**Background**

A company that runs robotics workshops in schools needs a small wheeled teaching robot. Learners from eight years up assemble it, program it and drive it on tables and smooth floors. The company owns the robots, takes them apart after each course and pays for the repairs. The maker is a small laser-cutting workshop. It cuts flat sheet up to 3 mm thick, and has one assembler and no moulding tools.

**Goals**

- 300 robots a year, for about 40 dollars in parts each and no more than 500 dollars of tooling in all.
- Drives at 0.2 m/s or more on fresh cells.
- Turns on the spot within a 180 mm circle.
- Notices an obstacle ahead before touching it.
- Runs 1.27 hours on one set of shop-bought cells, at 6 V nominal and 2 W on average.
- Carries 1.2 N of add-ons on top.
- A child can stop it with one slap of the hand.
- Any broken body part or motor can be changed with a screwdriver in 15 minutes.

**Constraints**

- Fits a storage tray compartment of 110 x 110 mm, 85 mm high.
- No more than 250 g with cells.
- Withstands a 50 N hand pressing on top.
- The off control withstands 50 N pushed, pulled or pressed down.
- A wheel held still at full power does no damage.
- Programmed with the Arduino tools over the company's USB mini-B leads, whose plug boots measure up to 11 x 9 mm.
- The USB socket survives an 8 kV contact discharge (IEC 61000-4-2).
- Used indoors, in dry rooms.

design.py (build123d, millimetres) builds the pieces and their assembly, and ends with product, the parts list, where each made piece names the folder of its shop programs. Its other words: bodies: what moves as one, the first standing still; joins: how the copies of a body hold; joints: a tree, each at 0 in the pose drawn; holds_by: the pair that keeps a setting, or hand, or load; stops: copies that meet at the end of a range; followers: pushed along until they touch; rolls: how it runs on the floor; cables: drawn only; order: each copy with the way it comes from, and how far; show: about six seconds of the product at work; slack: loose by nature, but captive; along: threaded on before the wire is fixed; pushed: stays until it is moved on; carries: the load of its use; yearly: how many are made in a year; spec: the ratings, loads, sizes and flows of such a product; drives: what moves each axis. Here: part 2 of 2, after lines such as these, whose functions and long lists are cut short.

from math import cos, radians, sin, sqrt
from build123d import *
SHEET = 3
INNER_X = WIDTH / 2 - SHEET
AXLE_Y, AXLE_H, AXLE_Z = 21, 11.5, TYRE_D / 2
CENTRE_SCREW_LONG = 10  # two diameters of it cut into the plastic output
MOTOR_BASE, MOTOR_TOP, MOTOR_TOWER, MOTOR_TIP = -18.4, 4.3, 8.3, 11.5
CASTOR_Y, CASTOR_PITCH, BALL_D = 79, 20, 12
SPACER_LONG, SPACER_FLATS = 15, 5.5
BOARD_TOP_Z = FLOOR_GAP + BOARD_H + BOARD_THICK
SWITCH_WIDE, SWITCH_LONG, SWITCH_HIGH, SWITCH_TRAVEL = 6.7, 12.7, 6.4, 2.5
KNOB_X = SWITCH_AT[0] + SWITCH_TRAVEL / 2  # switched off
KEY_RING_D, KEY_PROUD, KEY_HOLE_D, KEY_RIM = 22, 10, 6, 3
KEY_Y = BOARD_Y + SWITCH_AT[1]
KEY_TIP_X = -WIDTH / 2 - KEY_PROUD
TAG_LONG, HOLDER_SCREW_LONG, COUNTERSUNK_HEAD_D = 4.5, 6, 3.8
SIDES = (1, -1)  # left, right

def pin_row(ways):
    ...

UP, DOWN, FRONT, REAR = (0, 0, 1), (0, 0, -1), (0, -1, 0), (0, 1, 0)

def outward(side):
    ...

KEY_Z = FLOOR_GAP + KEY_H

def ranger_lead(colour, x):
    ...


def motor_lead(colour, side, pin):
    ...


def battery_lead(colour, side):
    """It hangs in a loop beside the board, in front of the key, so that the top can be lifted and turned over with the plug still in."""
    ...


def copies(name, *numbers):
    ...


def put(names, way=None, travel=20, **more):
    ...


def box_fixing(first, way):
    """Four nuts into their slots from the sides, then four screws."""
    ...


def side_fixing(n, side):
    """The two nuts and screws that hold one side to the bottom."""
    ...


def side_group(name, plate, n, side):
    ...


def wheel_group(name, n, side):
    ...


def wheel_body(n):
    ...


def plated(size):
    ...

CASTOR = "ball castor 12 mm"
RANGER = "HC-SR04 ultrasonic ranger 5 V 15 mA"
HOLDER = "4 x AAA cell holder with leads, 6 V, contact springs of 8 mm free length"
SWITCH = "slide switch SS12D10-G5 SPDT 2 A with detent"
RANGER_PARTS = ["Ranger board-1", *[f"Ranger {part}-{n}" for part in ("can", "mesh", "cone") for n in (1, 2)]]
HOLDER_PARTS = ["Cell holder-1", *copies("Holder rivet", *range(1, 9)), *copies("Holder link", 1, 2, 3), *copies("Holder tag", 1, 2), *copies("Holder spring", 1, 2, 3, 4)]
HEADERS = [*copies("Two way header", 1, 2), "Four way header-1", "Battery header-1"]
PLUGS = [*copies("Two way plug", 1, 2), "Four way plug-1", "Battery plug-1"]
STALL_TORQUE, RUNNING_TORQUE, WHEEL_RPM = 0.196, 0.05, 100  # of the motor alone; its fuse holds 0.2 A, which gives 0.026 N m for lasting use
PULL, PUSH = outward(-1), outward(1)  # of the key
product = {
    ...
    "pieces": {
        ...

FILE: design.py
        "Horn": {"bought": "micro-servo cross horn, 21 teeth", "material": "PA6", "finish": "white plastic", "grams": 0.5},
        "Horn spacer": {"bought": "nylon spacer 7 x 3.2 x 1.5", "material": "PA6", "finish": "white plastic", "grams": 0.05},
        "Tyre": {"bought": "O-ring 43 x 3 NBR 70, stretched to a bore of 45", "material": "rubber NBR", "finish": "black rubber", "grams": 1.2},
        "Centre screw": {"bought": "washer-head tapping screw 2 x 10", "material": "steel", "finish": "zinc steel", "grams": 0.4,
                         "threads": [{"male": True, "d": 2, "pitch": -0.6, "from": [0, 0, 0], "to": [0, 0, -CENTRE_SCREW_LONG]}]},
        "Castor cup": {"bought": CASTOR, "material": "ABS", "finish": "black plastic", "grams": 1.1},
        "Castor ball": {"bought": CASTOR, "material": "acetal (POM)", "finish": "#2a7f95 plastic", "grams": 1.3},
        "Castor spacer": {"bought": "nylon spacer 4 x 2.2 x 1", "material": "PA6", "finish": "white plastic", "grams": 0.01},
        "Hex spacer": {"bought": "brass hex spacer M3 x 15, tapped through", "material": "brass C360", "finish": "brass", "grams": 2.5,
                       "threads": [{"male": False, "d": 3, "pitch": 0.5, "from": [0, 0, 0], "to": [0, 0, SPACER_LONG]}]},
        "Slide switch": {"bought": SWITCH, "material": "PA6", "finish": "zinc steel", "grams": 1.1},
        "Switch slider": {"bought": SWITCH, "material": "acetal (POM)", "finish": "black plastic", "grams": 0.2},
        "Two way header": {"bought": "KK 254 polarised pin header, 2 ways, 3 A", "material": "PA6", "finish": "white plastic", "grams": 0.3},
        "Four way header": {"bought": "KK 254 polarised pin header, 4 ways, 3 A", "material": "PA6", "finish": "white plastic", "grams": 0.6},
        "Two way plug": {"bought": "KK 254 keyed crimp socket plug, 2 ways, 3 A", "material": "PA6", "finish": "black plastic", "grams": 0.4},
        "Four way plug": {"bought": "KK 254 keyed crimp socket plug, 4 ways, 3 A", "material": "PA6", "finish": "black plastic", "grams": 0.8},
        "Battery header": {"bought": "JST PH shrouded header B2B-PH-K, 2 ways, 2 A", "material": "PA6", "finish": "white plastic", "grams": 0.2},
        "Battery plug": {"bought": "JST PH keyed crimp socket plug PHR-2, 2 ways, 2 A", "material": "PA6", "finish": "white plastic", "grams": 0.2},
        "Motor fuse": {"bought": "resettable fuse 1206, holds 0.2 A, trips at 0.46 A, 2.5 ohm at most", "material": "FR4", "finish": "black plastic", "grams": 0.01},
        "Jumper socket": {"bought": "jumper socket plug 2.54 mm, 4 ways", "material": "PA6", "finish": "black plastic", "grams": 0.6},
        "Ranger board": {"bought": RANGER, "material": "FR4", "finish": "#1c4f9c plastic", "grams": 4.5},
        "Ranger can": {"bought": RANGER, "material": "aluminium", "finish": "aluminium", "grams": 1.4},
        "Ranger mesh": {"bought": RANGER, "material": "steel", "finish": "black paint", "grams": 0.4},
        "Ranger cone": {"bought": RANGER, "material": "aluminium", "finish": "aluminium", "grams": 0.2},
        "Ranger sleeve": {"bought": "nylon spacer 4 x 2.2 x 7", "material": "PA6", "finish": "white plastic", "grams": 0.07},
        "Cell holder": {"bought": HOLDER, "material": "PP", "finish": "black plastic", "grams": 8.5},
        "Holder rivet": {"bought": HOLDER, "material": "brass C260", "finish": "nickel", "grams": 0.15},
        "Holder link": {"bought": HOLDER, "material": "brass C260", "finish": "nickel", "grams": 0.14},
        "Holder tag": {"bought": HOLDER, "material": "brass C260", "finish": "nickel", "grams": 0.04},
        "Holder spring": {"bought": HOLDER, "material": "spring steel", "finish": "nickel", "grams": 0.1},
        "Cell": {"bought": "CELL AAA", "grams": 11.5},
        **{f"{use} screw": plated("ISO7045 M2x8") for use in ("Box", "Motor", "Mount")},
        **{f"{use} screw": plated("ISO7045 M2x12") for use in ("Wheel", "Castor")},
        "Spacer screw": plated("ISO7045 M3x8"),
        "Board screw": plated("ISO7045 M3x5"),
        "Ranger screw": plated("ISO7045 M2x14"),
        "Holder screw": {**plated("countersunk cross-recess screw M2 x 6, ISO 7046"), "material": "steel", "grams": 0.16,
                         "threads": [{"male": True, "d": 2, "pitch": 0.4, "from": [0, 0, -1], "to": [0, 0, -HOLDER_SCREW_LONG]}]},
        **{f"{use} nut": plated("ISO4032 M2") for use in ("Box", "Motor", "Mount", "Wheel", "Castor", "Ranger", "Holder")},
        "Wheel washer": plated("DIN137 M2"),
    },
    "bodies": {
        "chassis": ["Bottom plate-1"],
        "left wheel": wheel_body(1),
        "right wheel": wheel_body(2),
        "ball": ["Castor ball-1"],
        "key": ["Switch key-1"],
        "knob": ["Switch slider-1"],
    },
    "joins": [
        *[[name, "Controller-1", "solder"] for name in (*HEADERS, *copies("Motor fuse", 1, 2), "Slide switch-1")],
        # Plugs and socket are pushed on and pulled off by hand, and held by their sprung contacts
        *[[plug_name, header_name, "press"] for plug_name, header_name in zip(PLUGS, HEADERS)],
        ["Jumper socket-1", "Ranger board-1", "press"],
        *[[name, "Cell holder-1", "snap"] for name in copies("Cell", 1, 2, 3, 4)],
    ],
    "joints": [
        {"name": "left wheel", "type": "hinge", "on": "chassis", "moves": "left wheel", "at": [INNER_X + MOTOR_TOWER, AXLE_Y, AXLE_Z], "axis": [1, 0, 0]},
        {"name": "right wheel", "type": "hinge", "on": "chassis", "moves": "right wheel", "at": [-INNER_X - MOTOR_TOWER, AXLE_Y, AXLE_Z], "axis": [1, 0, 0]},
        {"name": "castor", "type": "ball", "on": "chassis", "moves": "ball", "at": [0, CASTOR_Y, BALL_D / 2], "axis": [1, 0, 0], "slack": True},
        {"name": "key", "type": "slide", "on": "chassis", "moves": "key", "at": [0, KEY_Y, KEY_Z + SHEET / 2], "axis": list(PULL), "range": [0, SWITCH_TRAVEL]},
        {"name": "switch", "type": "slide", "on": "chassis", "moves": "knob", "at": [KNOB_X, KEY_Y, BOARD_TOP_Z + SWITCH_HIGH], "axis": list(PULL),
         "range": [0, SWITCH_TRAVEL], "holds_by": ["Slide switch-1", "Switch slider-1"]},  # the switch's own detent
    ],
    "stops": [
        {"joint": "key", "at": 0, "between": ["Switch key-1", "Side plate-1"]},
        {"joint": "key", "at": SWITCH_TRAVEL, "between": ["Switch key-1", "Key side plate-1"]},
    ],
    # The key's eye takes the knob well past the middle of its travel, and the detent does the rest.
    "followers": [{"joint": "switch", "between": ["Switch slider-1", "Switch key-1"], "pushed": True}],
    "drives": [{"joint": name, "by": [f"Gearmotor case-{n}", f"Gearmotor output-{n}"], "rated": RUNNING_TORQUE, "peak": STALL_TORQUE, "speed": 6 * WHEEL_RPM, "brake": False}
               for n, name in ((1, "left wheel"), (2, "right wheel"))],
    "rolls": {"along": list(FRONT), "wheels": [["left wheel", "Tyre-1"], ["right wheel", "Tyre-2"], ["castor.turn", "Castor ball-1"]]},
    # Rails
    #   VM, 6 V, 0.3 A running and 1.5 A with both motors stalled: four AAA cells, the battery leads, J1 (JST PH, 2 A), resettable fuse F1 (holds 1.5 A),
    #     slide switch SW1, reverse-polarity MOSFET Q1. On part-used cells it sags to 4 V at a start and 3 V at a sudden reversal.
    #   VBOOST, 5.5 V at least, 0.06 A: boost converter U4 (MT3608), which works down to 2 V on VM.
    #   +5V, 0.06 A: regulator U1 (0.15 A, 0.2 V of dropout) from VBOOST, or the USB socket J2 through D1.
    #     It feeds microcontroller U2, USB chip U3, the ranger and the spare headers.
    #     Schottky diode D4, from +5V to VBOOST, guards U1 against reverse current while USB alone feeds the rail.
    #     TVS array U5 (USBLC6-2SC6), right behind J2, takes static discharges on both data lines and VBUS to ground.
    # Loads
    #   Left motor, 0.78 A stalled at 6 V: the H-bridge of Q22, Q23, Q32 and Q33 (2 A) on pins 8 and 10, resettable fuse F2 (holds 0.2 A, trips at 0.46 A), header J3, two leads.
    #   Right motor, 0.78 A stalled at 6 V: the H-bridge of Q20, Q21, Q30 and Q31 (2 A) on pins 7 and 9, resettable fuse F3 (as F2), header J4, two leads.
    #     A diode and a resistor on each gate give dead time at both edges; the low side comes on some 70 us after the high side is off.
    #   Ranger, 5 V 15 mA: header J5, four leads; trigger on pin 2 and echo on pin 3 of the Arduino numbering.
    #   Stop: the key, pushed in, opens SW1 and takes VM from both bridges. There are no brakes, encoders or fans.
    "cables": [
        battery_lead("red", -1), battery_lead("black", 1),
        *[motor_lead(colour, side, pin) for side in SIDES for pin, colour in enumerate(("red", "black"))],
        *[ranger_lead(colour, x) for colour, x in zip(("red", "yellow", "green", "black"), pin_row(4))],
    ],
    "order": [
        {"group": "board mount", "steps": [put("Board plate-1"), put(copies("Hex spacer", 1, 2), UP), put(copies("Spacer screw", 1, 2), DOWN, 10)]},
        side_group("left side", "Side plate-1", 1, 1),
        side_group("right side", "Key side plate-1", 2, -1),
        wheel_group("left wheel", 1, 1),
        wheel_group("right wheel", 2, -1),
        {"group": "lid", "steps": [put("Top plate-1"), put(HOLDER_PARTS, DOWN), put(copies("Holder screw", 1, 2), DOWN), put(copies("Holder nut", 1, 2), UP, 10),
                                   put(copies("Cell", 1, 2, 3, 4), DOWN)]},
        {"group": "face", "steps": [put("Face plate-1"), put(copies("Ranger screw", 1, 2), FRONT), put(copies("Ranger sleeve", 1, 2), REAR), put(RANGER_PARTS, REAR),
                                    put(copies("Ranger nut", 1, 2), REAR, 10), put("Jumper socket-1", DOWN, 10)]},
        {"group": "controller", "steps": [put("Controller-1"), put(copies("Motor fuse", 1, 2), UP, 10), put(HEADERS, UP, 10), put(["Slide switch-1", "Switch slider-1"], UP, 10)]},
        {"group": "key", "steps": [put("Key guide-1"), put("Switch key-1", PULL, 10)]},
        put("Bottom plate-1"),
        put("@board mount", UP),
        put(copies("Mount screw", 1, 2), DOWN, 12),
        put(copies("Mount nut", 1, 2), UP),
        put(copies("Castor spacer", 1, 2), DOWN, 10),
        put(["Castor cup-1", "Castor ball-1"], DOWN, 10),
        put(copies("Castor screw", 1, 2), DOWN),
        put(copies("Castor nut", 1, 2), UP),
        put("@left side", UP, 30),
        *side_fixing(1, 1),
        put("@controller", UP, 50),
        put(copies("Board screw", 1, 2), UP, 50),
        put("@key", UP, 60),
        put("@right side", outward(-1), 30),
        *side_fixing(2, -1),
        put("@face", FRONT, 25),
        *box_fixing(5, FRONT),
        put("Rear plate-1", REAR, 30),
        *box_fixing(9, REAR),
        put(PLUGS, UP, 40),
        put("@lid", UP, 25),
        *box_fixing(13, UP),
        put("@left wheel", outward(1)),
        put("@right wheel", outward(-1)),
        put("Centre screw-1", outward(1), 12),
        put("Centre screw-2", outward(-1), 12),
    ],
    "show": [
        {"move": {"key": SWITCH_TRAVEL}, "seconds": 0.5},
        {"move": {"roll": 200}, "seconds": 1.6},
        {"move": {"roll": 60}, "seconds": 1.3},
        {"move": {"roll": 340}, "seconds": 2.1},
        {"move": {"key": 0}, "seconds": 0.5},
    ],
    # A pack of four AA cells may be strapped on top. The robot then pitches forward at 0.38 g, so a program takes 0.3 s over a reversal, which asks 0.18 g.
    "carries": [{"on": ["Top plate-1"], "newtons": 1.2}],
    "spec": {"grams": 210, "volts": 6, "watts": 2, "run_hours": 1.27,
             "loads": [{"on": "Switch key-1", "newtons": 50, "way": list(PULL)},  # a hard tug on the ring
                       {"on": "Switch key-1", "newtons": 50, "way": list(PUSH)},  # a slap that stops the robot
                       {"on": "Switch key-1", "newtons": 50, "way": list(DOWN), "at": [KEY_TIP_X + KEY_RIM / 2, KEY_Y, KEY_Z + SHEET]},  # a thumb on the ring's end
                       {"on": "Top plate-1", "newtons": 50, "way": list(DOWN)},  # a hand that holds it down
                       {"joint": "left wheel", "newton_metres": STALL_TORQUE}]},  # a wheel held still
}
